**Background**

A builder of hydraulic power units needs an electrically operated directional control valve to drive double-acting cylinders out and back. It is a four-way, three-position solenoid valve with all ports closed in the middle position. It bolts to a manifold in a machine hall, where it gets splashed, and the machine's controller switches it.

**Goals**

- Switch 20 L/min at 140 bar, the power unit's relief setting, down to 90% of rated voltage.
- Return to the closed middle by itself when the signal stops.
- Let a fitter shift it either way with a hand-held rod during a power cut, with under 50 N when the tank line is unpressurised.
- Let a failed coil be changed without opening the oil circuit or undoing field wires.
- Show which direction is energised.

**Constraints**

- Mounting face to ISO 4401-03, in mm: M5 bolts at (0, 0), (40.5, -0.75), (40.5, 31.75), (0, 31); P (21.5, 25.9), A (12.7, 15.5), B (30.2, 15.5), T (21.5, 5.1), 7.5 diameter at most; locating pin at (33, 31.75).
- The bolts go in from above with the wiring cover closed.
- Valves stand side by side at 50 mm pitch.
- At most 220 mm long and 105 mm above the mounting face.
- At most 2.2 kg, so that one hand can hold it while the bolts are started.
- The shared tank line can surge to 90 bar.
- Mineral oil at -20 to 70 °C.
- Supply 120 V 60 Hz or 110 V 50 Hz, at most 15 W held per direction, for any length of time.
- Field wiring in 1/2-14 NPT conduit, from either end, with an earth terminal.
- Splashed water must not reach live parts.
- 20,000 a year. This is a mid-priced product: cost matters, but reliability comes first.

---

**What the loads say**

Two pressures govern. The body sees 140 bar in P, A and B. Anything open to the tank line sees surges of 90 bar, and I size that side for 105. The third load is on the spool: the oil jet tries to close it while the solenoid opens it, and only 15 W is allowed.

**Oil in the solenoid, or a seal on its pin**

A dry solenoid needs a sliding seal round the push pin. At 90 bar a 4 mm pin would be driven out with 9 × 12.6 = 113 N, several times what a coil of this size can pull across an open gap. So the armature runs in tank oil inside a pressure tube, and nothing seals against sliding in normal shifting. The coil slides over the outside of the tube and stays dry, so it can be changed with the oil circuit closed.

**Three galleries, with tank at the ends**

The spool is 12 mm in diameter, with two lands. P lies in the middle gallery, A and B 9 mm either side, and the end chambers carry tank oil. Separate tank galleries would add a 9 mm pitch at each end and take the length from 198 to 216 mm, almost all that is allowed.

Each land is 9 mm wide over a 6 mm gallery, so it overlaps by 1.5 mm on both sides. A 2.5 mm stroke then opens 1 mm, or 38 mm² round the spool. At 20 L/min the oil passes at about 9 m/s and loses under 1 bar per edge.

One bar between the spool's ends would push it with 11 N, as much as the centring spring. Two cored bridges, below and above the bore, therefore join the end chambers.

The spool is 16MnCr5, case hardened, ground and matched to the honed bore with 0.008 mm play. Fine grooves round the lands balance the pressure.

**Finding the middle without current**

Each end has a spring behind a star-shaped washer that rests on a body shoulder. The spool's own shoulders lie between the washers. Fitted 7 mm short of its free length, at about 1.6 N/mm, a spring holds the spool with 11 N, and with 15 N at full stroke. The washer's star shape lets return oil pass.

**AC pull across a 2.5 mm gap**

A rectifier and DC coil would avoid hum. But 1,550 turns of 0.265 mm wire, 142 m in all, have about 58 Ω hot. At 15 W of DC they carry 0.51 A, while on AC the open gap lets the current rise to an estimated 0.74 A. That leaves under half the pull: about 11 N of an estimated 24 N, no more than the spring's preload. I choose AC.

AC brings its own duties. A copper shading ring in the pole face keeps up the pull through current zeros. The pole has crossed slits and the armature four deep slots against eddy currents. The yoke is wound from 0.35 mm electrical strip. Peak flux is highest at 50 Hz, 110 / (4.44 × 50 × 1,550) = 0.32 mWb, and the yoke's two sides, 213 mm² together, carry it at 1.5 T.

**A tube that holds pressure but not flux**

The tube is 304 stainless, so flux must cross the working gap instead of bypassing it. Pole, armature and end plug are magnetic 430. The tube measures 22 by 19.3 mm, and at 105 bar its hoop stress is 10.5 × 20.65 / 2.7 = 80 MPa, about 2.5 times below yield when cold and 2 times at 100 °C. A 0.8 mm wall would bring the coil closer but raise the stress to 132 MPa.

The armature runs across the joint between tube and end plug. These two are therefore beam welded first and bored as one.

**A way in for the fitter's rod**

A brass pin in the end plug lies flush with the plug's end, behind a 14 mm opening in the coil nut. It takes up 3.3 mm of free travel, then pushes the armature 2.5 mm. The free travel lets the idle armature move back when the other coil works. The pin's O-ring is squeezed only 12.5%, so that the centring spring can overcome its drag.

**Coils that plug into the wiring box**

Flying leads would mean opening the box to change a coil. Instead, each coil carries two flat blades that enter fork sockets under the box's board as the coil slides on. O-rings round the blades' sleeves keep water out. A ribbed nylon nut holds the coil and is turned by hand.

The box has a conduit thread at each end, and one is plugged. Four wells let the mounting bolts drop through lid and box onto the iron body. Light pipes in the lid lead up from a lamp for each coil. The earth terminal has its own tapped boss in the metal box.

**Making 20,000 a year**

- The body is sand cast in GJL-300 on a core that forms the bridges, which drilling could only make with plugged cross-holes. Galleries are machined, because their edges meter the oil.
- Spool, pole, tube, end plug, armature and override pin are turned; push pins are sawn from hexagon bar.
- Box and lid are die cast in A380 with draft, and the box needs two slides. Aluminium here keeps iron to the pressure body.
- Bobbin, nut, lens and shipping cap are injection moulded. The coil is overmoulded in epoxy.
- Washers, shading rings, blades and sockets are stamped; gaskets are die cut.
- Screws, O-rings, lock washers, the locating pin and the conduit plug are bought.

**Order of assembly**

1. Weld tube to end plug and bore them. Insert override pin and armature, then weld on the pole with its staked shading ring. This last seam is about 50 mm from the override seal.
2. Press the locating pin into the body and slide in the spool. Add washers and springs, slide the push pins into the tubes, and screw in the tubes.
3. Fit gasket, box, board and earth lead.
4. Put the blades' seals on the coils, slide these on, and fit the nuts with their seals.
5. Test, then fit conduit plug, lid, labels, port seals and shipping cap.

**Check against the brief**

- 20 L/min at 140 bar and 90% voltage: missed, by estimate. This is the tightest point. The jet force is estimated at 1.3 N per L/min, so 26 N, plus 14 N of spring where the lands open, 40 N in all. The estimated mean pull there is 35 N, or 28 N at 90% voltage. The pull's crests and the armature's momentum cannot be counted on for the rest. The solenoid must be redesigned to pull over 40 × 35 / 28 = 50 N there at full voltage, then tested; this may cost watts, weight and length, and the limits on all three must be checked again.
- Self-centring: not yet shown. The springs give 15 N at full stroke and 11 N at the middle, but spool friction and the magnetism left in the pole aren't known; to be tested after a long hold and at full flow.
- Override under 50 N: about 15 N of spring and an estimated 8 N of seal drag; to be tested. Each bar in the tank line adds 2.8 N, so it cannot be worked by hand against a surge. After use, the spring leaves the pin 3.3 mm in; tank pressure must move it back, as the next opposite stroke returns it only 2.5 mm. That stroke also meets the seal's drag, so the new solenoid's 50 N must become 48 × 35 / 28 = 60 N, or the pin must get its own return spring.
- Coil change: met with a conduit fitting up to 27 mm across; a larger one blocks the coil below it. The buyer must still be asked which fitting is used; if it is larger, the conduit holes must move up.
- Direction lamps: met, one per coil.
- Mounting face and bolts from above: met; all centres are the brief's, the ports are 7 mm, and the narrowest opening is 9 mm, for 8.5 mm heads.
- Pitch 50 mm: met, at 46.7 mm over the side label.
- Length and height: met, at 198 mm of 220, and 94.3 mm of 105 over the lid screws.
- Mass: met, at 1.95 kg of 2.2.
- 140 bar in the body and 90 bar in the tubes: to be proof tested, including the welds, then pressure-cycled for fatigue.
- Oil temperature range: to be tested at both ends.
- Power: about 11 W per coil, calculated, against 15 W allowed; to be measured on both supplies, and continuous heating to be tested.
- Conduit from either end, and earth: met.
- Splash: to be tested.
- Cost: not costed; to be worked out for 20,000 a year before release.

Three further weaknesses remain. A jammed spool leaves the coil at 0.74 A, about 32 W in the wire, which will burn it unless the cabinet's fuse acts. Both coils must never be on together. A thermal fuse in each winding must end either fault before the coil burns; its rating has to come from heating tests and lie above the heat of the epoxy moulding, which would otherwise blow it. The spool seals by its fit alone, so a loaded cylinder will creep slowly. Where a load could come down on someone, a load-holding valve must be fitted at the cylinder; how its pilot line drains with this closed middle has to be worked out.

The model that follows has none of this yet. The stronger solenoid and the thermal fuses hold up the valve's release; the load-holding valve belongs to the power unit and must be there before a cylinder carries such a load.

design.py (build123d, millimetres) builds the pieces and their assembly, and ends with product, the parts list, where each made piece names the folder of its shop programs. Its other words: bodies: what moves as one, the first standing still; joins: how the copies of a body hold; joints: a tree, each at 0 in the pose drawn; after: joints that move first; flexible: thin and springy; stops: copies that meet at the end of a range; followers: pushed along until they touch; springs: their two ends; order: each copy with the way it comes from, and how far; show: about six seconds of the product at work; part_of: the larger machine; yearly: how many are made in a year; spec: the ratings, loads, sizes and flows of such a product; harnesses: wires and cables with their ends, holds and runs, cut to length. Part 1 of 2:

FILE: design.py
"""NG6 double-solenoid directional control valve: four ways, three positions, closed centre."""
from math import radians, tan

from build123d import *


# Mounting face, ISO 4401-03, with P and T on the middle of the body
BOLTS = [(21.5, -15.5), (-19, -16.25), (-19, 16.25), (21.5, 15.5)]
PORTS = {"P": (0, 10.4), "T": (0, -10.4), "A": (8.8, 0), "B": (-8.7, 0)}
DOWEL_AT, DOWEL_D, DOWEL_L = (-11.5, 16.25), 3, 10
BOLT_MID = (BOLTS[0][0] + BOLTS[1][0]) / 2
BOLT_HOLE, PORT_D, PORT_SEAT_D, PORT_SEAT = 5.5, 7, 12.7, 1.35  # seats for AS568-012 rings
PORT_DEPTH = {"P": 23, "T": 8, "A": 15, "B": 15}

# Body: z from the mounting face, x from its middle
BODY_L, BODY_W, BODY_H, AXIS_H = 65, 46, 46.5, 24
END = BODY_L / 2
STOCK, CAST_R, TAG = 1.5, 9, 9.5
BORE, STROKE, OVERLAP = 12, 2.5, 1.5
GALLERY_PITCH, GALLERY_W, GALLERY_D = 9, 6, 15  # machined metering edges
GALLERIES = (-GALLERY_PITCH, 0, GALLERY_PITCH)
CORED_D, CORED_W, CORED_DROP = 21, 4.6, 1  # the cast rings round them
ARCH_H, ARCH_W, ARCH_T = 39.5, 12, 4.6  # upper tank bridge
SEAT_X, MOUTH = 16.5, 1.5  # the bore's mouths flare, so that return oil passes round the washers
TUBE_THREAD, TUBE_PITCH, TUBE_TAP = 20, 1, 13  # M20 x 1
GLAND_D, GLAND_W, GLAND_LEAD = 21.8, 3.15, 0.8
BOX_SCREWS, M4_TAP, M4_DRILL, M3_TAP, M3_DRILL = [(2, -15), (-2, 15)], 9, 11.5, 6.5, 8.5

# Spool and centring
SPOOL_L, SPOOL_D, WAIST_D, STEM_D = 54, BORE - 0.008, 6.8, 5  # matched to its bore
LAND_W, ROOT_R = GALLERY_W + 2 * OVERLAP, 1
LAND_IN, LAND_OUT = GALLERY_PITCH - LAND_W / 2, GALLERY_PITCH + LAND_W / 2
GROOVES, GROOVE_DEPTH = [LAND_IN + OVERLAP * (i + 0.5) for i in range(6)], 0.3
WASHER_T, WASHER_HOLE, WASHER_R = 1, STEM_D + 0.2, 9
SPRING_D, SPRING_WIRE, SPRING_L, SPRING_FREE = 8.8, 0.8, 16, 23
SPRING_X = SEAT_X + WASHER_T

# Pressure tube and what slides in it
TUBE_D, TUBE_BORE, ROUGH_BORE, TUBE_L = 22, 19.3, 18.8, 19  # the bore is finished after tube and end plug are welded
PILOT_D, PILOT_L, PILOT_PLAY, BORE_END = 20.5, 1, 0.04, 1
POLE_X, POLE_L, SPIGOT_L, NECK_D = 22, 32, 12, 18
COLLAR_Z, COLLAR_D, COLLAR_T, COLLAR_AF = END - POLE_X, 27, 4, 24
SPIGOT_D, EDGE = TUBE_BORE - PILOT_PLAY, 0.25
POCKET_D, POCKET_L = 9.3, SPRING_X + SPRING_L - POLE_X
SHADE_D, SHADE_BORE, SHADE_T, SHADE_DEPTH, EDDY_W, EDDY_DEPTH = 14.4, 11.2, 0.8, 1.1, 0.6, 9.5
ARMATURE_X, ARMATURE_D, ARMATURE_L, SLOT_W, SLOT_DEPTH = POLE_X + POLE_L + STROKE, TUBE_BORE - 0.16, 21, 1, 7
IDLE = STROKE + 0.8  # room behind the idle armature, so that the working one always seats
PUSH_AF, PUSH_HOLE, PUSH_L = 4, 4.8, ARMATURE_X - SPOOL_L / 2
OVERRIDE_X, OVERRIDE_HOLE, HEAD_D, HEAD_T = ARMATURE_X + ARMATURE_L + IDLE, 6, 8.5, 2
PLUG_X, PLUG_L = POLE_X + POLE_L - SPIGOT_L + TUBE_L, 35.5
CUP_L = OVERRIDE_X + HEAD_T - PLUG_X
OVERRIDE_D, OVERRIDE_L = OVERRIDE_HOLE - 0.05, PLUG_X + PLUG_L - OVERRIDE_X
SEAL_Z, SEAL_W, SEAL_D = 11, 2, 3.2  # a light squeeze, so that the centring spring returns the pin
NUT_THREAD, NUT_PITCH, NUT_THREAD_L, RELIEF_W, RELIEF_D = 20, 1.5, 9, 2.5, 17.8  # M20 x 1.5

# Coil: z along the tube from the body, y upward
COIL_L, COIL_W, COIL_H = 44, 46, 44.5
SHOULDER_W, SHOULDER_H, SHOULDER_L, SHOULDER_SLOPE = 28, 38, 23.5, 30
YOKE_Z, YOKE_L, YOKE_W, YOKE_H, YOKE_T, YOKE_R, YOKE_SLIT, COIL_BORE = 4.5, 38, 42.4, 38, 2.8, 1, 1.6, TUBE_D + 0.5
BOBBIN_Z, WINDOW_L, BOBBIN_PLAY = YOKE_Z + YOKE_T, YOKE_L - 2 * YOKE_T, 0.2
BOBBIN_L, BARREL_D, WINDING_D, FLANGE_D, FLANGE_T = WINDOW_L - BOBBIN_PLAY, 24.5, 34, 34.8, 1.1
CARRIER_W, CARRIER_H, CARRIER_T, LEDGE, LEAD_SLOT = 16, 35, 2.2, 1.5, 1.1  # the bobbin's flange that carries the pins
PIN_PITCH, PIN_H, PIN_W, PIN_T, PIN_OUT, TAIL_W, TAIL_L = 10, 32, 2.4, 1, 12, 1.5, 6.5
SLEEVE_D, SLEEVE_L, SLEEVE_GLAND = 5, 6, 1.5
PINS = [(s * PIN_PITCH / 2, PIN_H) for s in (1, -1)]
LEAD_Z, LEAD_YS = BOBBIN_Z + CARRIER_T - LEAD_SLOT / 2, (16.2, 12)  # where finish and start leave the winding
NUT_D, NUT_L, NUT_BAND, NUT_NOSE, NUT_LIP, NUT_GLAND, RIBS = 28.8, 22.5, 5, 4, 1.5, 1.7, 80
NUT_THREAD_Z = NUT_L - NUT_LIP - NUT_THREAD_L - RELIEF_W

# Wiring box: z from its underside
BOX_L, BOX_W, HOOD_W, RIM, FLOOR = 94, 46.5, 30, 39.5, 2.5
HOOD_UNDER, HOOD_ROOT, HOOD_TIP, SKIRT_X = 15.7, 45.5, 41, 40
CONDUIT_H, NPT_D, NPT_PITCH, NPT_GAUGE, NPT_HEIGHT, NPT_TAPER = 28.5, 21.34, 1.814, 19.77, 1.33, 1 / 16  # 1/2-14 NPT, ASME B1.20.1
NPT_LEAD, NPT_THREAD_L, NPT_DEPTH = 1.5, 13.6, 16.5  # long enough for the wrench turns
NPT_CORE = NPT_GAUGE - NPT_HEIGHT  # minor diameter at the mouth
# The threads of port and plug are tapered, but drawn plain at the small end's major diameter
NPT_END_D = NPT_GAUGE + NPT_HEIGHT - NPT_THREAD_L * NPT_TAPER
WELL_D, WALL_X = 9.5, END - 0.3
BOX_FEET, BOX_HOLE = [*BOX_SCREWS, (-23.5, 0), (23.5, 0)], 4.3
LID_SCREWS = [(x, y) for x in (-28.3, 28.3) for y in (-19.5, 19.5)]
BOARD_SCREWS, BOARD_H, BOARD_T = [(-5, -5), (5, 5)], 12.7, 1.6
EARTH_AT, EARTH_H, EARTH_PAD, LUG_T, LOCK_T = (9.8, 16), 27, (-8.5, -11), 0.8, 0.9
FORK_T, FORK_X, FORK_LEGS = 0.6, 11, (2, 4.5)
LID_L, LID_T, LID_FOOT, LID_NOTCH, FOOT_X, FOOT_Y = 64.4, 5.5, 1.6, 2, 24, 15
LID_FLAT, LID_CROWN = 31, 1.2
LID_KEY = (11.9, -17)  # meets the box's rim if the lid is the wrong way round
LENS_AT, LENS_D, LENS_Z, LENS_T = (26, -7), 7, 4, 1
LAMP_AT, PIPE_D, PIPE_L, PIPE_HOLE = (25.5, -5.5), 3, 28.5, 3.2  # a light pipe reaches down to each lamp
LID_GASKET_T, BOX_GASKET_T, BOX_GAP = 2, 1, 0.8
NAMEPLATE, WIRING_LABEL, LABEL_T = (28, 42), (43, 27), 0.15
CAP_L, CAP_T, CAP_WALL, PEG_H = 58, 2, 1, 7

# Heights in the product, which stands on its shipping cap
AXIS_Z, BOX_Z = CAP_T + AXIS_H, CAP_T + BODY_H + BOX_GAP
PIN_Z, BOARD_Z, LID_Z = AXIS_Z + PIN_H, BOX_Z + BOARD_H, BOX_Z + RIM + LID_FOOT

UP = (Align.CENTER, Align.CENTER, Align.MIN)
CUT = Mode.SUBTRACT


def slope(length, degrees):
    return length * tan(radians(degrees))


def turned(*points, mode=Mode.ADD):
    """Revolves a half section of (radius, z) points about z."""
    with BuildSketch(Plane.XZ) as section:
        Polygon(*points, align=None)
    revolve(section.sketch, Axis.Z, mode=mode)


def drafted(plane, length, degrees, mode=Mode.ADD):
    """Extrudes the last sketch from its plane, with walls that lean inward."""
    for prism in extrude(amount=length, mode=Mode.PRIVATE).solids():
        walls = prism.faces() - prism.faces().filter_by(plane)
        add(prism.draft(walls, plane if length > 0 else -plane, degrees), mode=mode)


def blind_hole(d, depth, point=118, thread=0, thread_depth=0):
    """The room of a drilled, perhaps tapped hole from z = 0 downward."""
    with BuildPart() as hole:
        turned((0, 0), (d / 2, 0), (d / 2, -depth), (0, -depth - slope(d / 2, 90 - point / 2)))
        if thread:
            Cylinder(thread / 2, 2 * thread_depth)
            split(bisect_by=Plane.XY, keep=Keep.BOTTOM)
    return hole.part


def body_blank():
    """The casting's outside: parted on y = 0, with stock on base, top and ends."""
    with BuildPart() as blank:
        with BuildSketch(Plane.XZ), Locations((0, BODY_H / 2)):
            RectangleRounded(BODY_L + 2 * STOCK + 1, BODY_H + 2 * STOCK + 1, CAST_R)
        drafted(Plane.XZ, BODY_W / 2, 1.2)
        mirror(about=Plane.XZ)
        t_side, p_side = Plane.XZ.offset(BODY_W / 2), Plane.XZ.offset(-BODY_W / 2)
        work_tags = [(-15, 18), (15, 18)]
        with BuildSketch(t_side):  # sunk fields for the foundry's marks
            with Locations((14, 24)):
                Rectangle(18.5, 11.5)
            with Locations((-12, 23.5)):
                Rectangle(7, 7)
        drafted(t_side, -0.3, 20, CUT)
        with BuildSketch(t_side), Locations((14, 9.5)):  # port tags
            Rectangle(TAG, TAG)
        drafted(t_side, -0.8, 20, CUT)
        with BuildSketch(p_side), Locations(*work_tags):
            Circle(8.25)
        drafted(p_side, 0.3, 20, CUT)
        with BuildSketch(p_side), Locations((0, 34), *work_tags):
            Rectangle(TAG, TAG)
        drafted(p_side, 0.8, 20, CUT)
    return blank.part


def core_prints():
    with BuildPart() as prints:
        with PolarLocations(0, 2), Locations(Pos(SEAT_X + 1, 0, AXIS_H) * Rot(0, 90, 0)):
            Cylinder(8, END, align=UP)
    return prints.part


def body_core():
    """Cored ways: galleries B, P and A, both end chambers and their two tank bridges"""
    chamber_x, bridge_y, bridge_z = SEAT_X + 3.5, -11.5, 8
    with BuildPart() as core:
        with Locations(*[Plane.YZ.offset(x) for x in GALLERIES]), Locations((0, AXIS_H)):
            with Locations((0, -CORED_DROP)):
                Cylinder(CORED_D / 2, CORED_W)
            fillet(core.edges().filter_by(GeomType.CIRCLE), 1.5)
            with Locations(Rot(0, 0, 0), Rot(180, 0, 0)), Locations((0, 0, GALLERY_W / 2 - STOCK)):  # stock on the metering edges
                Cone(BORE / 2 + 0.5, BORE / 2 + 1.5, 1, align=UP, mode=CUT)
        with Locations(Plane.YZ), Locations((0, AXIS_H)):
            Cylinder(BORE / 2 - STOCK, BODY_L)
        add(core_prints())
        with BuildPart() as bridge:
            with BuildSketch(Plane.XY.offset(bridge_z)):
                with BuildLine():
                    FilletPolyline((-chamber_x, 6), (-chamber_x, -4), (-11, bridge_y), (11, bridge_y), (chamber_x, -4), (chamber_x, 6), radius=8)
                trace(line_width=5)
            extrude(amount=3.5, both=True)
            fillet(bridge.edges().filter_by(Plane.XY), 2)
        with BuildSketch(Plane.XY.offset(bridge_z)), Locations((-chamber_x, 0.5), (chamber_x, 0.5)):
            RectangleRounded(4.8, 10, 2)
        extrude(amount=AXIS_H - bridge_z)
        with BuildPart() as arch:  # keeps both ends of the spool at one pressure
            with BuildSketch(Plane.XZ):
                with BuildLine():
                    FilletPolyline((-chamber_x, AXIS_H), (-chamber_x, ARCH_H), (chamber_x, ARCH_H), (chamber_x, AXIS_H), radius=5.5)
                trace(line_width=ARCH_T)
            extrude(amount=ARCH_W / 2, both=True)
            fillet(arch.edges().filter_by(Plane.XZ).filter_by_position(Axis.Z, AXIS_H + 1, BODY_H), 2)
    return core.part


def make_body():
    with BuildPart() as body:
        add(body_blank())
        Box(BODY_L, BODY_W, BODY_H, align=UP, mode=Mode.INTERSECT)
        add(body_core(), mode=CUT)
        with Locations(Plane.YZ), Locations((0, AXIS_H)):
            Cylinder(BORE / 2, BODY_L, mode=CUT)
            with Locations(*[(0, 0, x) for x in GALLERIES]):
                Cylinder(GALLERY_D / 2, GALLERY_W, mode=CUT)
            with Locations(Rot(0, 0, 0), Rot(180, 0, 0)), Locations((0, 0, END)):
                add(blind_hole(TUBE_THREAD - TUBE_PITCH, END - SEAT_X, 180, TUBE_THREAD, TUBE_TAP), mode=CUT)
                CounterSinkHole(GLAND_D / 2, GLAND_D / 2 + slope(GLAND_LEAD, 30), GLAND_W, 60)
                with Locations((0, 0, SEAT_X - MOUTH - END)):
                    Cone(BORE / 2, BORE / 2 + MOUTH, MOUTH, align=UP, mode=CUT)
        with Locations(*BOLTS):
            Hole(BOLT_HOLE / 2)
        for port, at in PORTS.items():
            with Locations(Pos(at) * Rot(180, 0, 0)):
                add(blind_hole(PORT_D, PORT_DEPTH[port], 140), mode=CUT)
                Hole(PORT_SEAT_D / 2, PORT_SEAT)
        with Locations(Pos(DOWEL_AT) * Rot(180, 0, 0)):
            add(blind_hole(DOWEL_D, DOWEL_L - CAP_T + 0.5, 140), mode=CUT)
        with Locations(*[(x, y, BODY_H) for x, y in BOX_SCREWS]):
            add(blind_hole(3.3, M4_DRILL, 140, 4, M4_TAP), mode=CUT)
    return body.part


def make_spool():
    tip = SPOOL_L / 2
    with BuildPart() as spool:
        turned((0, 0), (WAIST_D / 2, 0), (WAIST_D / 2, LAND_IN), (SPOOL_D / 2, LAND_IN), (SPOOL_D / 2, LAND_OUT), (WAIST_D / 2, LAND_OUT),
               (WAIST_D / 2, SEAT_X), (STEM_D / 2, SEAT_X), (STEM_D / 2, tip - 0.4), (STEM_D / 2 - 0.4, tip), (0, tip))
        roots = spool.edges().filter_by(GeomType.CIRCLE).filter_by_position(Axis.Z, 1, LAND_OUT + 1)
        fillet(roots.group_by(SortBy.RADIUS)[0], ROOT_R)
        with BuildSketch(Plane.XZ), Locations(*[(SPOOL_D / 2 - GROOVE_DEPTH + 0.5, z) for z in GROOVES]):  # balancing grooves, one in each overlap
            RegularPolygon(0.5, 3, rotation=180)
        revolve(axis=Axis.Z, mode=CUT)
        mirror(about=Plane.XY)
    return spool.part


def make_star_washer():
    with BuildPart() as washer:
        with BuildSketch() as star:
            Circle(SPRING_D / 2 - 0.1)
            with PolarLocations(WASHER_R / 2, 3):
                Rectangle(WASHER_R, 2.5)
            fillet(star.vertices(), 0.6)
            Circle(WASHER_HOLE / 2, mode=CUT)
        extrude(amount=WASHER_T)
    return washer.part


def ring(outside, bore, length):
    with BuildPart() as part:
        Cylinder(outside / 2, length, align=UP)
        Hole(bore / 2)
    return part.part


def make_spring():
    """The room that the fitted coil spring takes"""
    return ring(SPRING_D, SPRING_D - 2 * SPRING_WIRE, SPRING_L)


def make_core_tube():
    with BuildPart() as tube:
        add(ring(TUBE_D, TUBE_BORE, TUBE_L))
        with Locations((0, 0, TUBE_L)):  # register for the end plug's pilot
            Hole((PILOT_D + PILOT_PLAY) / 2, PILOT_L)
    return tube.part


def make_shading_ring():
    return ring(SHADE_D - 0.1, SHADE_BORE + 0.1, SHADE_T)


def pole_blank():
    neck, back, seam = COLLAR_Z - GLAND_W, COLLAR_Z + COLLAR_T, POLE_L - SPIGOT_L
    with BuildPart() as pole:
        turned((POCKET_D / 2, 0), (TUBE_THREAD / 2 - 0.7, 0), (TUBE_THREAD / 2, 0.7), (TUBE_THREAD / 2, neck), (NECK_D / 2, neck),
               (NECK_D / 2, COLLAR_Z), (COLLAR_D / 2, COLLAR_Z), (COLLAR_D / 2, back), (TUBE_D / 2, back), (TUBE_D / 2, seam),
               (SPIGOT_D / 2, seam), (SPIGOT_D / 2, POLE_L - EDGE), (SPIGOT_D / 2 - EDGE, POLE_L), (PUSH_HOLE / 2, POLE_L),
               (PUSH_HOLE / 2, POCKET_L), (POCKET_D / 2, POCKET_L))
        with GridLocations(0, COLLAR_AF + 4, 1, 2):  # spanner flats
            Box(COLLAR_D, 4, POLE_L, align=UP, mode=CUT)
        with Locations((0, 0, POLE_L - SHADE_DEPTH)):
            add(ring(SHADE_D, SHADE_BORE, SHADE_DEPTH), mode=CUT)
        with Locations((0, 0, POLE_L - EDDY_DEPTH)), PolarLocations(0, 2, angular_range=180):  # crossed slits against eddy currents
            Box(TUBE_D, EDDY_W, EDDY_DEPTH, align=UP, mode=CUT)
    return pole.part


def make_pole():
    with BuildPart() as pole:
        add(pole_blank())
        for offset, mode in ((0.5, CUT), (-0.3, Mode.ADD)):  # four lugs are staked over the shading ring
            with PolarLocations(SHADE_D / 2 + offset, 4, 45), Locations((0, 0, POLE_L - SHADE_DEPTH + SHADE_T)):
                Box(0.7, 2, SHADE_DEPTH - SHADE_T, align=UP, mode=mode)
    return pole.part


def make_end_plug():
    r, thread = NUT_THREAD / 2, PLUG_L - NUT_THREAD_L
    with BuildPart() as plug:
        turned((TUBE_BORE / 2, -PILOT_L), (PILOT_D / 2 - EDGE, -PILOT_L), (PILOT_D / 2, EDGE - PILOT_L), (PILOT_D / 2, 0), (TUBE_D / 2, 0),
               (TUBE_D / 2, thread - RELIEF_W), (RELIEF_D / 2, thread - RELIEF_W), (RELIEF_D / 2, thread), (r, thread), (r, PLUG_L - 1), (r - 1, PLUG_L),
               (OVERRIDE_HOLE / 2, PLUG_L), (OVERRIDE_HOLE / 2, CUP_L + slope(0.5, 60)), (OVERRIDE_HOLE / 2 + 0.5, CUP_L),
               (ROUGH_BORE / 2, CUP_L), (ROUGH_BORE / 2, CUP_L - BORE_END), (TUBE_BORE / 2, CUP_L - BORE_END))
    return plug.part


def make_armature():
    with BuildPart() as armature:
        Cylinder(ARMATURE_D / 2, ARMATURE_L, align=UP)
        chamfer(armature.edges().filter_by(GeomType.CIRCLE), EDGE)
        with PolarLocations(ARMATURE_D / 2, 4):  # slots pass the oil and break the eddy currents
            Box(2 * SLOT_DEPTH, SLOT_W, ARMATURE_L, align=UP, mode=CUT)
    return armature.part


def make_push_pin():
    with BuildPart() as pin:
        with BuildSketch():
            RegularPolygon(PUSH_AF / 2, 6, major_radius=False)
        extrude(amount=PUSH_L)
    return pin.part


def make_override_pin():
    r = OVERRIDE_D / 2
    with BuildPart() as pin:
        turned((0, 0), (HEAD_D / 2, 0), (HEAD_D / 2, HEAD_T), (r, HEAD_T), (r, SEAL_Z), (SEAL_D / 2, SEAL_Z), (SEAL_D / 2, SEAL_Z + SEAL_W),
               (r, SEAL_Z + SEAL_W), (r, OVERRIDE_L - 0.4), (r - 0.4, OVERRIDE_L), (0, OVERRIDE_L))
    return pin.part


def winding_room(d, mode):
    lean = slope((d - BARREL_D) / 2, 1)
    turned((BARREL_D / 2, CARRIER_T), (d / 2, CARRIER_T - lean), (d / 2, BOBBIN_L - FLANGE_T + lean), (BARREL_D / 2, BOBBIN_L - FLANGE_T), mode=mode)


def bobbin_outside(length):
    with BuildPart() as bobbin:
        Cylinder(FLANGE_D / 2, length, align=UP)
        Box(CARRIER_W, CARRIER_H, CARRIER_T, align=(Align.CENTER, Align.MIN, Align.MIN))
        with Locations((0, YOKE_H / 2)):  # the ledge rests on the yoke and keeps the bobbin from turning
            Box(CARRIER_W, CARRIER_H - YOKE_H / 2, LEDGE, align=(Align.CENTER, Align.MIN, Align.MAX))
        winding_room(3 * CARRIER_H, CUT)
        Hole(COIL_BORE / 2)
    return bobbin.part


def make_bobbin():
    r, barrel = COIL_BORE / 2, Plane.XZ.offset(0.4 - LEAD_YS[1])
    with BuildPart() as bobbin:
        add(bobbin_outside(BOBBIN_L))
        turned((0, 0), (r + 0.15, 0), (r, BOBBIN_L / 2), (r + 0.15, BOBBIN_L), (0, BOBBIN_L), mode=CUT)
        with BuildSketch(barrel), Locations(*[(x, CARRIER_T) for x, _ in PINS]):  # slots lead the wire's ends past the layers to the pins
            Rectangle(TAIL_W + 0.5, 2 * LEAD_SLOT)
        drafted(barrel, -CARRIER_H, -0.6, CUT)
        with Locations(*PINS):
            Box(TAIL_W - 0.08, PIN_T - 0.08, TAIL_L, mode=CUT)
    return bobbin.part


def make_winding():
    with BuildPart() as winding:
        winding_room(WINDING_D, Mode.ADD)
    return winding.part


def yoke_blank():
    """A closed frame, wound from strip."""
    with BuildPart() as frame:
        with BuildSketch(Plane.XZ), Locations((0, YOKE_L / 2)):
            RectangleRounded(YOKE_W, YOKE_L, YOKE_R + YOKE_T)
            RectangleRounded(YOKE_W - 2 * YOKE_T, WINDOW_L, YOKE_R, mode=CUT)
        extrude(amount=YOKE_H / 2, both=True)
        with Locations((0, YOKE_H / 2)):  # slits, so that the yoke is no shorted turn
            Box(YOKE_SLIT, YOKE_H - COIL_BORE + 2, YOKE_L, align=UP, mode=CUT)
    return frame.part


def make_yoke():
    with BuildPart() as yoke:
        add(yoke_blank())
        Hole(COIL_BORE / 2)
    return yoke.part


def make_coil_pin():
    """A flat blade along y, with a shoulder on y = 0; its tail is pressed through the bobbin and takes the wire."""
    half, tip = PIN_W / 2, LEDGE - BOBBIN_Z - PIN_OUT
    with BuildPart() as pin:
        with BuildSketch():
            Polygon((0, tip), (half - 0.5, tip), (half, tip + 0.8), (half, 0), (TAIL_W / 2, 0), (TAIL_W / 2, TAIL_L - 0.6),
                    (TAIL_W / 2 - 0.2, TAIL_L), (0, TAIL_L), align=None)
            mirror(about=Plane.YZ)
        extrude(amount=PIN_T)
    return pin.part


PIN_PLACES = [Pos(x, y + PIN_T / 2, BOBBIN_Z - LEDGE) * Rot(90, 0, 0) for x, y in PINS]


def coil_inserts():
    """What the casing is moulded over; the lead slots are taped shut, and the bobbin's play takes no resin"""
    gate_scar = Pos(-1, -FLANGE_D / 2 - 0.2) * Solid.make_box(2, 0.5, 0.95)
    return [*[Pos(0, 0, BOBBIN_Z) * part for part in (bobbin_outside(WINDOW_L), gate_scar, make_winding())],
            Pos(0, 0, YOKE_Z) * make_yoke(), *[place * make_coil_pin() for place in PIN_PLACES]]


def coil_outside():
    with BuildPart() as coil:
        with BuildSketch() as section:
            Rectangle(COIL_W, COIL_H)
            fillet(section.vertices(), 1.4)
        drafted(Plane.XY, COIL_L, 0.6)
        fillet(coil.edges().group_by(Axis.Z)[-1], 0.6)
        with BuildPart() as shoulder:
            with BuildSketch(), Locations((0, COIL_H / 2 - 2)):
                Rectangle(SHOULDER_W, SHOULDER_H - COIL_H / 2 + 2, align=(Align.CENTER, Align.MIN))
            drafted(Plane.XY, COIL_L, 0.6)
            split(bisect_by=Plane(Pos(0, COIL_H / 2, SHOULDER_L) * Rot(-SHOULDER_SLOPE, 0, 0)), keep=Keep.BOTTOM)
            fillet([e for e in shoulder.edges() if e.center().Z > 1 and e.center().Y > COIL_H / 2], 1)
        fillet([e for e in coil.edges() if abs(e.center().Y - COIL_H / 2) < 0.5 and abs(e.center().X) < SHOULDER_W / 2
                and 1 < e.center().Z < SHOULDER_L + 1], 1.5)
        with BuildSketch(), Locations(*PINS):  # sleeves that insulate the pins in the box's wall
            Circle(SLEEVE_D / 2)
        drafted(Plane.XY, -SLEEVE_L, 0.6)
        turned((0, 0), (COLLAR_D / 2 + 0.5, 0), (COLLAR_D / 2 + 0.4, YOKE_Z), (COIL_BORE / 2, YOKE_Z), (COIL_BORE / 2, YOKE_Z + YOKE_L),
               (COIL_BORE / 2 + 0.05, COIL_L), (0, COIL_L), mode=CUT)
    return coil.part


def make_coil_casing():
    with BuildPart() as casing:
        add(coil_outside())
        add(coil_inserts(), mode=CUT)
    return casing.part


def make_coil_nut():
    r, bore, tube, grip = NUT_D / 2, NUT_THREAD / 2, TUBE_D / 2, NUT_L - NUT_NOSE
    with BuildPart() as nut:
        turned((tube + 2.3, 0), (r, 0), (r - slope(grip, 1), grip), (11.5, NUT_L), (7.1, NUT_L), (7, NUT_L - NUT_LIP), (bore, NUT_L - NUT_LIP),
               (bore, NUT_THREAD_Z), (tube + 0.2, NUT_THREAD_Z), (tube + 0.3, NUT_GLAND), (tube + 2.25, NUT_GLAND))
        with BuildPart(mode=Mode.PRIVATE) as flute:
            with Locations(Pos(r - slope(NUT_BAND, 1) + 0.3, 0, NUT_BAND) * Rot(0, -1, 45)):
                Box(1, 1, NUT_L, align=UP)
        with PolarLocations(0, RIBS):
            add(flute.part, mode=CUT)
    return nut.part


def room_outline(inset=0):
    """The cross-shaped room between the bolt wells, at the box's rim"""
    with BuildSketch() as room:
        Rectangle(59 - 2 * inset, 17.6 - 2 * inset)
        with Locations((BOLT_MID, 0)):
            Rectangle(26.5 - 2 * inset, 41.5 - 2 * inset)
        corners = room.vertices().sort_by_distance((BOLT_MID, 0, 0))
        fillet(corners[4:], 3 - inset)
        fillet(room.vertices().sort_by_distance((BOLT_MID, 0, 0))[:4], 7 + inset)
    return room.sketch


def box_side_core():
    """What a slide forms at the +x end: coil recess, pin holes with their seal seats, conduit hole and throat."""
    wall, seat = Plane.YZ.offset(WALL_X), Plane.YZ.offset(END - SLEEVE_GLAND)
    with BuildPart() as core:
        with BuildSketch(wall):
            RectangleRounded(SHOULDER_W + 0.7, 2 * HOOD_UNDER, 1.5)
        drafted(wall, 20, -1.5)
        with BuildSketch(seat), Locations((0, PIN_Z - BOX_Z)):
            SlotCenterToCenter(PIN_PITCH, 10)
        extrude(amount=SLEEVE_GLAND, taper=-4)
        with Locations(wall):
            with Locations(*[(y, PIN_Z - BOX_Z, -SLEEVE_L) for y, _ in PINS]):
                Cone(SLEEVE_D / 2 + 0.28, SLEEVE_D / 2 + 0.48, SLEEVE_L, align=UP)
            with Locations((0, CONDUIT_H, -5)):
                Cone(7.75, 7.95, 6.5, align=UP)
            with Locations((0, CONDUIT_H, 1.5)):
                Cone(NPT_CORE / 2 - 0.7, NPT_CORE / 2 - 0.2, 18, align=UP)
    return core.part


def box_casting():
    tip, parting, rim = BOX_L / 2, Plane.XY.offset(CONDUIT_H), Plane.XY.offset(RIM)
    with BuildPart() as box:
        with BuildSketch(parting) as plan:
            Polygon((0, -BOX_W / 2), (END, -BOX_W / 2), (tip, -HOOD_W / 2), (tip, HOOD_W / 2), (END, BOX_W / 2), (0, BOX_W / 2), align=None)
            mirror(about=Plane.YZ)
        extrude(amount=HOOD_ROOT - CONDUIT_H + 1, taper=1)
        extrude(plan.sketch, -CONDUIT_H, taper=1)
        with BuildSketch(Plane.XZ) as side:
            Polygon((0, 0), (END, 0), (SKIRT_X, 1.3), (SKIRT_X + 1.3, HOOD_UNDER), (tip, HOOD_UNDER), (tip, HOOD_TIP), (END + 0.1, HOOD_ROOT),
                    (END - 0.1, RIM), (0, RIM), align=None)
            fillet(side.vertices().sort_by_distance((SKIRT_X, HOOD_UNDER, 0))[0], 2)
            mirror(about=Plane.YZ)
        extrude(amount=BOX_W, both=True, mode=Mode.INTERSECT)
        fillet([e for e in box.edges() if e.center().Z > HOOD_TIP - 0.5 and abs(e.center().X) > END + 2], 1)
        with BuildSketch(rim):
            add(room_outline())
        drafted(rim, FLOOR - RIM, 1.5, CUT)
        with Locations(*BOARD_SCREWS):
            Cone(3.6, 3.2, BOARD_H, align=UP)
        fillet(box.edges().filter_by(Plane.XY).filter_by_position(Axis.Z, FLOOR - 0.1, FLOOR + 0.1), 0.8)
        with BuildSketch(), Locations(EARTH_AT), Locations((1, 0.5)):
            RectangleRounded(12, 11, 3.5)
        drafted(Plane.XY, EARTH_H, 1.5)
        with Locations(EARTH_AT):
            Cone(3.8, 3.1, EARTH_H - 6.5, align=UP, mode=CUT)
        with Locations(*[(x, y, -BOX_GAP) for x, y in BOX_FEET]):  # feet limit the gasket's squeeze
            Cone(3.2, 3.4, BOX_GAP, align=UP)
        with Locations(*BOLTS):  # wells for the mounting bolts
            Cone(WELL_D / 2 + 0.3, WELL_D / 2 - 0.2, CONDUIT_H, align=UP, mode=CUT)
            with Locations(parting):
                Cone(WELL_D / 2 - 0.2, WELL_D / 2, RIM - CONDUIT_H, align=UP, mode=CUT)
        with BuildSketch() as pockets:  # the heavy corners are cored from below
            Polygon((30, 11.8), (42.5, 11.8), (42.5, 15.4), (32.5, 20.6), (30, 17.5), align=None)
            fillet(pockets.vertices(), 1.5)
            mirror(about=Plane.XZ)
            mirror(about=Plane.YZ)
        drafted(Plane.XY, RIM - 2.5, 1.5, CUT)
        with PolarLocations(0, 2):
            add(box_side_core(), mode=CUT)
    return box.part


def make_box():
    with BuildPart() as box:
        add(box_casting())
        with PolarLocations(0, 2), Locations(Pos(BOX_L / 2, 0, CONDUIT_H) * Rot(0, 90, 0)):
            CounterSinkHole(NPT_END_D / 2, NPT_D / 2, NPT_THREAD_L, 90)
            with Locations((0, 0, -NPT_DEPTH)):
                Cone((NPT_CORE - NPT_DEPTH * NPT_TAPER) / 2, NPT_CORE / 2, NPT_DEPTH, align=UP, mode=CUT)
        with Locations(*[(x, y, RIM) for x, y in LID_SCREWS], *[(x, y, BOARD_H) for x, y in BOARD_SCREWS]):
            add(blind_hole(2.5, M3_DRILL, 118, 3, M3_TAP), mode=CUT)
        with Locations((*EARTH_AT, EARTH_H)):
            add(blind_hole(3.3, M4_DRILL, 118, 4, M4_TAP), mode=CUT)
        with Locations(*BOX_SCREWS):
            Hole(BOX_HOLE / 2, FLOOR)
    return box.part


def lid_casting():
    with BuildPart() as lid:
        with BuildSketch():
            RectangleRounded(LID_L, BODY_W + 0.2, 0.6)
        drafted(Plane.XY, LID_T, 2)
        with BuildSketch(Plane.XZ):  # the crown is flat under the nameplate
            with BuildLine():
                fall = TangentArc((LID_FLAT / 2, LID_T), (END, LID_T - LID_CROWN), tangent=(1, 0))
                Polyline(fall @ 1, (END, 0), (0, 0), (0, LID_T), fall @ 0)
            make_face()
            mirror(about=Plane.YZ)
        extrude(amount=BODY_W, both=True, mode=Mode.INTERSECT)
        with BuildSketch(), GridLocations(LID_L / 2 + FOOT_X, BODY_W / 2 + 0.1 + FOOT_Y, 2, 2):  # feet limit the gasket's squeeze
            RectangleRounded(LID_L / 2 - FOOT_X, BODY_W / 2 + 0.1 - FOOT_Y, 0.6)
        drafted(Plane.XY, -LID_FOOT, 2)
        with BuildSketch():
            add(room_outline())
        drafted(Plane.XY, LID_T - 3, 5, CUT)
        fillet(lid.faces().filter_by(Plane.XY).sort_by(Axis.Z)[-2].edges(), 0.8)
        with Locations(LID_KEY):
            Cone(3, 3.2, LID_T - 2.5, align=UP)
            Cone(1.5, 1.3, LID_FOOT + 2.5, rotation=(180, 0, 0), align=UP)
        top, (x, y) = Plane.XY.offset(LID_T), LID_SCREWS[-1]
        with BuildSketch(top), GridLocations(2 * x + 5, 2 * y + 5, 2, 2):
            RectangleRounded(12, 12, 3.5)
        drafted(top, -LID_NOTCH, 5, CUT)
        with Locations(*[(x, y, -LID_FOOT) for x, y in BOLTS]):
            Cone(WELL_D / 2 - 0.25, WELL_D / 2, LID_FOOT + LID_T, align=UP, mode=CUT)
        with Locations(*[(x, y, -LID_FOOT) for x, y in LID_SCREWS]):
            Cone(1.65, 1.9, LID_FOOT + LID_T, align=UP, mode=CUT)
        with PolarLocations(0, 2), Locations((*LENS_AT, LENS_Z)):
            Cone(LENS_D / 2 + 0.15, LENS_D / 2 + 0.3, LID_T - LENS_Z, align=UP, mode=CUT)
    return lid.part


def make_lid():
    with BuildPart() as lid:
        add(lid_casting())
        with PolarLocations(0, 2), Locations(LAMP_AT):
            Hole(PIPE_HOLE / 2)
    return lid.part


def make_lens():
    with BuildPart() as lens:
        with BuildSketch(Plane.XZ):
            with BuildLine():
                side = Polyline((0, LENS_T + 0.4), (0, 0), (LENS_D / 2, 0), (LENS_D / 2, LENS_T))
                TangentArc(side @ 0, side @ 1, tangent=(1, 0))
            make_face()
        revolve(axis=Axis.Z)
        with BuildSketch(), Locations(Vector(LAMP_AT) - Vector(LENS_AT)):
            Circle(PIPE_D / 2)
        drafted(Plane.XY, -PIPE_L, 0.6)
    return lens.part


def make_lid_gasket():
    with BuildPart() as gasket:
        with BuildSketch():
            RectangleRounded(2 * FOOT_X - 0.6, BOX_W, 0.5)
            RectangleRounded(LID_L, 2 * FOOT_Y - 0.6, 0.5)
            add(room_outline(0.8), mode=CUT)
            with Locations(*BOLTS):
                Circle(WELL_D / 2, mode=CUT)
        extrude(amount=LID_GASKET_T)
    return gasket.part


def make_box_gasket():
    with BuildPart() as gasket:
        with BuildSketch():
            add(room_outline(-1))
            add(room_outline(2), mode=CUT)
        extrude(amount=BOX_GASKET_T)
    return gasket.part


def make_board():
    with BuildPart() as board:
        with BuildSketch():
            add(room_outline(1.2))
            with Locations(EARTH_AT), Locations((5, 5)):
                RectangleRounded(20.5, 20.5, 3.5, mode=CUT)
            with Locations(*BOARD_SCREWS):
                Circle(3.2 / 2, mode=CUT)
            with PolarLocations(0, 2), Locations(*[(FORK_X + x, y) for x in FORK_LEGS for y, _ in PINS]):
                Circle(1.3 / 2, mode=CUT)
            with Locations(EARTH_PAD):
                Circle(1.55 / 2, mode=CUT)
        extrude(amount=BOARD_T)
    return board.part


def make_fork_socket():
    """A tuning-fork contact along x, with the coil's blade on y = 0; its tines stand 0.2 closer than the blade on each side."""
    r, seat = PIN_T / 2, BOARD_Z - PIN_Z
    with BuildPart() as fork:
        with BuildSketch():
            Polygon((0, 0), (2, 0), (2, 0.4), (9, r + 0.2), (12, r + 0.2), (13.2, r - 0.2), (13.8, r - 0.2), (14.8, r + 0.5), (14.8, r + 1.1),
                    (9, r + 1.1), (2, 1.5), (0, 1.5), align=None)
            mirror(about=Plane.XZ)
            Polygon((0, 0), (2, 0), (2, seat - 1.2), (5.5, seat - 1.2), (5.5, seat), (0, seat), align=None)
            with Locations(*[(x, seat) for x in FORK_LEGS]):
                Rectangle(1, BOARD_T + 1, align=(Align.CENTER, Align.MIN))
        extrude(amount=FORK_T)
    return fork.part


def label(size):
    with BuildPart() as foil:
        with BuildSketch():
            RectangleRounded(*size, 1.5)
        extrude(amount=LABEL_T)
    return foil.part


def make_nameplate():
    return label(NAMEPLATE)


def make_wiring_label():
    return label(WIRING_LABEL)


def make_shipping_cap():
    with BuildPart() as cap:
        with BuildSketch():
            RectangleRounded(CAP_L, BODY_W, 1.5)
        drafted(Plane.XY, CAP_T, 2)
        with BuildSketch(Plane.XY.offset(CAP_T)):  # a tray, with room for the port seals
            RectangleRounded(CAP_L - 2 * CAP_WALL, BODY_W - 2 * CAP_WALL, 0.6)
        drafted(Plane.XY.offset(CAP_T), CAP_WALL - CAP_T, 2, CUT)
        with BuildSketch(), Locations((END, 0)):  # pull tab
            RectangleRounded(21, 16, 2)
        drafted(Plane.XY, CAP_WALL, 2)
        Box(26, 20, 0.15, align=UP, mode=CUT)  # sunk field for the moulder's mark
        with Locations(*BOLTS):  # thin hollow pegs are squeezed into the bolt holes
            Cone(BOLT_HOLE / 2 + 0.28, BOLT_HOLE / 2 + 0.18, PEG_H, align=UP)
            chamfer(cap.edges().group_by(Axis.Z)[-1], 0.6)
            Cone(2.15, 1.95, PEG_H - CAP_WALL, align=UP, mode=CUT)
        with Locations(DOWEL_AT):
            Cone(DOWEL_D / 2 + 0.5, DOWEL_D / 2 + 0.6, CAP_WALL, align=UP, mode=CUT)
    return cap.part


def make_conduit_plug():
    with BuildPart() as plug:
        turned((0, -8.5), (NPT_END_D / 2 - 1, -8.5), (NPT_END_D / 2, -7.5), (NPT_END_D / 2, -0.3), (NPT_D / 2, 0.2), (NPT_D / 2, 1.2),
               (9.5, 1.9), (10, 2.5), (9.5, 3), (0, 3))
        with BuildSketch(Plane.XY.offset(3)):  # hexagon socket
            RegularPolygon(9.53 / 2, 6, major_radius=False)
        extrude(amount=-7, mode=CUT)
    return plug.part


def make_o_ring(bore, cord):
    """Round and unsqueezed"""
    with BuildPart() as seal:
        Torus((bore + cord) / 2, cord / 2)
    return seal.part


def make_dowel():
    """ISO 8752 slotted spring pin."""
    with BuildPart() as dowel:
        Cylinder(DOWEL_D / 2, DOWEL_L, align=UP)
        chamfer(dowel.edges().filter_by(GeomType.CIRCLE), 0.3)
        Hole(DOWEL_D / 2 - 0.6)
        Box(0.36, DOWEL_D, DOWEL_L, align=(Align.CENTER, Align.MAX, Align.MIN), mode=CUT)
    return dowel.part


def make_lock_washer():
    """DIN 127 B for M4."""
    with BuildPart() as washer:
        add(ring(7.6, 4.6, LOCK_T))
        with Locations(Pos(3.8, 0, LOCK_T / 2) * Rot(30, 0, 0)):
            Box(3.8, 0.3, 3.6, mode=CUT)
    return washer.part


def make_screw(d, length):
    """ISO 7045 pan head with a cross recess."""
    head_d, head_h = {3: (5.6, 2.4), 4: (8, 3.1)}[d]
    with BuildPart() as screw:
        Cylinder(head_d / 2, head_h, align=UP)
        fillet(screw.edges().sort_by(Axis.Z)[-1], 0.55 * head_h)
        with BuildSketch(Plane.XZ, Plane.YZ):
            Polygon((0, head_h / 4), (d / 2, head_h), (-d / 2, head_h), align=None)
        extrude(amount=d / 9, both=True, mode=CUT)
        with Locations((0, 0, -length)):
            Cylinder(d / 2, length, align=UP)
    return screw.part


SIDES = {"b": 1, "a": -1}  # solenoid b at +x opens P to B, solenoid a at -x opens P to A


def both(x):
    """The places on the spool's axis at +x and -x, with z outward and y upward."""
    return [Plane((s * x, 0, AXIS_Z), x_dir=(0, s, 0), z_dir=(s, 0, 0)).location for s in SIDES.values()]

if __name__ == "__main__":
    label_place = Pos(0, BOX_W / 2, BOX_Z + CONDUIT_H) * Rot(-91, 0, 0) * Pos(0, WIRING_LABEL[1] / 2 + 0.2)
    assembly = Compound(children=[
        Pos(0, 0, CAP_T) * make_body(),  # Body-1
        both(0)[0] * make_spool(),  # Spool-1
        *[at * make_star_washer() for at in both(SEAT_X)],  # Star washer
        *[at * make_spring() for at in both(SPRING_X)],  # Spring
        *[at * make_push_pin() for at in both(SPOOL_L / 2)],  # Push pin
        *[at * make_pole() for at in both(POLE_X)],  # Pole
        *[at * make_o_ring(17.8, 2.4) for at in both(END - GLAND_W / 2)],  # Pole seal
        *[at * make_shading_ring() for at in both(POLE_X + POLE_L - SHADE_DEPTH)],  # Shading ring
        *[at * make_core_tube() for at in both(PLUG_X - TUBE_L)],  # Core tube
        *[at * make_end_plug() for at in both(PLUG_X)],  # End plug
        *[at * make_armature() for at in both(ARMATURE_X)],  # Armature
        *[at * make_override_pin() for at in both(OVERRIDE_X)],  # Override pin
        *[at * make_o_ring(3.1, 1.6) for at in both(OVERRIDE_X + SEAL_Z + SEAL_W / 2)],  # Override seal
        *[at * make_bobbin() for at in both(END + BOBBIN_Z)],  # Bobbin
        *[at * make_winding() for at in both(END + BOBBIN_Z)],  # Winding
        *[at * make_yoke() for at in both(END + YOKE_Z)],  # Yoke
        *[at * place * make_coil_pin() for at in both(END) for place in PIN_PLACES],  # Coil pin
        *[at * make_coil_casing() for at in both(END)],  # Coil casing
        *[at * Pos(pin) * make_o_ring(SLEEVE_D, 2) for at in both(END - SLEEVE_GLAND / 2) for pin in PINS],  # Pin seal
        *[at * make_o_ring(TUBE_D, 2) for at in both(END + COIL_L + NUT_GLAND / 2)],  # Nut seal
        *[at * make_coil_nut() for at in both(END + COIL_L)],  # Coil nut
        Pos(0, 0, CAP_T + BODY_H) * make_box_gasket(),  # Box gasket-1
        Pos(0, 0, BOX_Z) * make_box(),  # Box-1
        *[Pos(x, y, BOX_Z + FLOOR) * make_lock_washer() for x, y in BOX_SCREWS],  # Box lock washer
        *[Pos(x, y, BOX_Z + FLOOR + LOCK_T) * make_screw(4, 10) for x, y in BOX_SCREWS],  # Box screw
        Pos(0, 0, BOARD_Z) * make_board(),  # Board-1
        *[Rot(0, 0, a) * Pos(FORK_X, y + FORK_T / 2, PIN_Z) * Rot(90, 0, 0) * make_fork_socket() for a in (0, 180) for y, _ in PINS],  # Fork socket
        *[Pos(x, y, BOARD_Z + BOARD_T) * make_screw(3, 6) for x, y in BOARD_SCREWS],  # Board screw
        Pos(*EARTH_AT, BOX_Z + EARTH_H + LUG_T) * make_lock_washer(),  # Earth lock washer-1
        Pos(*EARTH_AT, BOX_Z + EARTH_H + LUG_T + LOCK_T) * make_screw(4, 8),  # Earth screw-1
        Pos(BOX_L / 2, 0, BOX_Z + CONDUIT_H) * Rot(0, 90, 0) * make_conduit_plug(),  # Conduit plug-1
        Pos(0, 0, BOX_Z + RIM) * make_lid_gasket(),  # Lid gasket-1
        Pos(0, 0, LID_Z) * make_lid(),  # Lid-1
        *[Rot(0, 0, a) * Pos(*LENS_AT, LID_Z + LENS_Z) * make_lens() for a in (0, 180)],  # Lens
        *[Pos(x, y, LID_Z + LID_T - LID_NOTCH) * make_screw(3, 10) for x, y in LID_SCREWS],  # Lid screw
        Pos(BOLT_MID, 0, LID_Z + LID_T) * make_nameplate(),  # Nameplate-1
        label_place * make_wiring_label(),  # Wiring label-1
        Pos(DOWEL_AT) * make_dowel(),  # Locating pin-1
        *[Pos(x, y, CAP_T + PORT_SEAT - 1.78 / 2) * make_o_ring(9.25, 1.78) for x, y in PORTS.values()],  # Port seal
        Pos(0, 0, 0) * make_shipping_cap(),  # Shipping cap-1
    ])


def made(name, material, finish, **more):
    return {name: {"folder": name.lower().replace(" ", "_"), "material": material, "finish": finish, **more}}


def thread(male, d, pitch, start, end):
    return {"male": male, "d": d, "pitch": pitch, "from": start, "to": end}


def copies(name, count):
    return [f"{name}-{i + 1}" for i in range(count)]


def put(names, way, travel):
    return {"put": [names] if isinstance(names, str) else names, "from": way, "travel": travel}


def flow(source, sink, bar, spool):
    return {"of": "mineral oil", "bar": bar, "in": [*PORTS[source], CAP_T + 3], "out": [*PORTS[sink], CAP_T + 3],
            "open": {"spool": spool}, "shut": {"spool": 0}}


def solenoid(side, s):
    """One solenoid's share of the product's lists."""
    n = 1 if s > 0 else 2
    out, inward, at = [s, 0, 0], [-s, 0, 0], [0, 0, AXIS_Z]
    washer, spring, push, pole, shade, tube, plug, armature, override, bobbin, winding, yoke, casing, nut = (f"{name}-{n}" for name in (
        "Star washer", "Spring", "Push pin", "Pole", "Shading ring", "Core tube", "End plug", "Armature", "Override pin", "Bobbin", "Winding",
        "Yoke", "Coil casing", "Coil nut"))
    pins, seals, forks = (copies(name, 2 * n)[-2:] for name in ("Coil pin", "Pin seal", "Fork socket"))

    def slide(name, low, high, **more):
        return {"name": f"{name} {side}", "type": "slide", "on": "frame", "moves": f"{name} {side}", "at": at, "axis": inward, "range": [low, high], **more}

    return {
        "bodies": [(f"washer {side}", [washer]), (f"armature {side}", [armature]), (f"override {side}", [override, f"Override seal-{n}"])],
        "joins": [[pole, shade, "stake"], [tube, plug, "weld"], [tube, pole, "weld"],  # beam welds, each over a pilot
                  [winding, bobbin, "linked"], *[[pin, bobbin, "press"] for pin in pins],
                  *[[casing, insert, "overmould"] for insert in (bobbin, winding, yoke, *pins)],
                  *[[fork, "Board-1", "solder"] for fork in forks], *[[fork, pin, "clamp"] for fork, pin in zip(forks, pins)]],
        "joints": [slide("washer", -STROKE, 0),
                   slide("armature", -IDLE, 0, on="spool", holds_by="load"),  # it slides in the tube, and the field holds it on the push pin
                   slide("override", 0, IDLE + STROKE, after={"spool": -s * STROKE}, holds_by="load")],  # it pushes the spool there itself
        "followers": [{"joint": f"washer {side}", "between": [washer, "Spool-1", "Body-1"], "toward": 1}],
        "stops": [{"joint": "spool", "at": -s * STROKE, "between": [armature, pole]},
                  {"joint": f"armature {side}", "at": 0, "between": [armature, push]},
                  {"joint": f"armature {side}", "at": -IDLE, "between": [armature, override]},
                  {"joint": f"override {side}", "at": 0, "between": [override, plug]},
                  {"joint": f"override {side}", "at": IDLE + STROKE, "between": [override, armature]}],
        "springs": [{"copy": spring, "from": ["frame", [s * (SPRING_X + SPRING_L), 0, AXIS_Z]], "to": [f"washer {side}", [s * SPRING_X, 0, AXIS_Z]]}],
        # The winding's own ends, in PTFE sleeves, lie in the bobbin's slots and are wrapped and soldered round the pins' tails
        "harnesses": [{"name": f"Coil {side} {end}", "after": winding, "runs": [["winding", PIN_H - PIN_T / 2 - lead_y, "pin"]],
                       "ends": {"winding": {"on": winding, "by": "lead", "at": [s * (END + LEAD_Z), s * y, AXIS_Z + lead_y], "out": ABOVE},
                                "pin": {"on": pin, "by": "solder", "at": [s * (END + LEAD_Z), s * y, PIN_Z - PIN_T / 2], "out": BELOW}},
                       "wires": [[f"{side.upper()}_{net}", "winding.1", "pin.1", f"AWG30 PTFE {colour}", 0.22]]}
                      for pin, (y, _), lead_y, end, net, colour in zip(pins, PINS, LEAD_YS, ("finish", "start"), "NL", ("white", "black"))],
        "show": [{"move": {f"override {side}": pushed, "spool": -s * shift}, "seconds": 0.6}
                 for pushed, shift in ((IDLE, 0), (IDLE + STROKE, STROKE), (0, 0))],
        "tube": [put(washer, out, 25), put(spring, out, 25),
                 {"group": f"tube {side}", "steps": [
                     {"put": [plug]}, put(tube, inward, 20),  # welded, then bored as one
                     {"group": f"override {side}", "steps": [{"put": [override]}, put(f"Override seal-{n}", out, 10)]},
                     put(f"@override {side}", inward, 60), put(armature, inward, 40),
                     {"group": f"pole {side}", "steps": [{"put": [pole]}, put(shade, out, 10)]},
                     put(f"@pole {side}", inward, 20), put(f"Pole seal-{n}", inward, 15), put(push, inward, 40)]},
                 put(f"@tube {side}", out, 20)],
        "coil": [{"group": f"coil {side}", "steps": [
                     {"put": [yoke]},
                     {"group": f"bobbin {side}", "steps": [{"put": [bobbin]}, put(pins, inward, 10), {"put": [winding], "in_place": "wound"}]},
                     put(f"@bobbin {side}", ABOVE, 40), put(casing, out, 50),  # the casing is moulded in place
                     put(seals, inward, 15)]},
                 put(f"@coil {side}", out, 70), put(f"Nut seal-{n}", out, 25), put(nut, out, 25)],
    }


def solenoids(key):
    return [entry for side, s in SIDES.items() for entry in solenoid(side, s)[key]]


ABOVE, BELOW = [0, 0, 1], [0, 0, -1]
product = {
    "name": "Solenoid directional control valve NG6",
    "yearly": 20000,
    "part_of": "hydraulic power unit",
    "pieces": {
        **made("Body", "cast iron GJL-300", "blackened steel",
               threads=[thread(False, TUBE_THREAD, TUBE_PITCH, [s * END, 0, AXIS_H], [s * (END - TUBE_TAP), 0, AXIS_H]) for s in (1, -1)]),
        **made("Spool", "case-hardening steel 16MnCr5", "steel"),
        **made("Star washer", "spring steel", "steel"),
        **made("Spring", "spring steel", "steel"),
        **made("Push pin", "stainless steel 303", "stainless steel"),
        **made("Pole", "stainless steel 430", "stainless steel", set=True,
               threads=[thread(True, TUBE_THREAD, TUBE_PITCH, [0, 0, 0], [0, 0, COLLAR_Z - GLAND_W])]),
        **made("Shading ring", "copper", "copper"),
        **made("Core tube", "stainless steel 304", "stainless steel"),
        **made("End plug", "stainless steel 430", "stainless steel",
               threads=[thread(True, NUT_THREAD, NUT_PITCH, [0, 0, PLUG_L - NUT_THREAD_L], [0, 0, PLUG_L])]),
        **made("Armature", "stainless steel 430", "nickel"),
        **made("Override pin", "brass C360", "brass"),
        **made("Bobbin", "PBT-GF30 V0", "white plastic"),
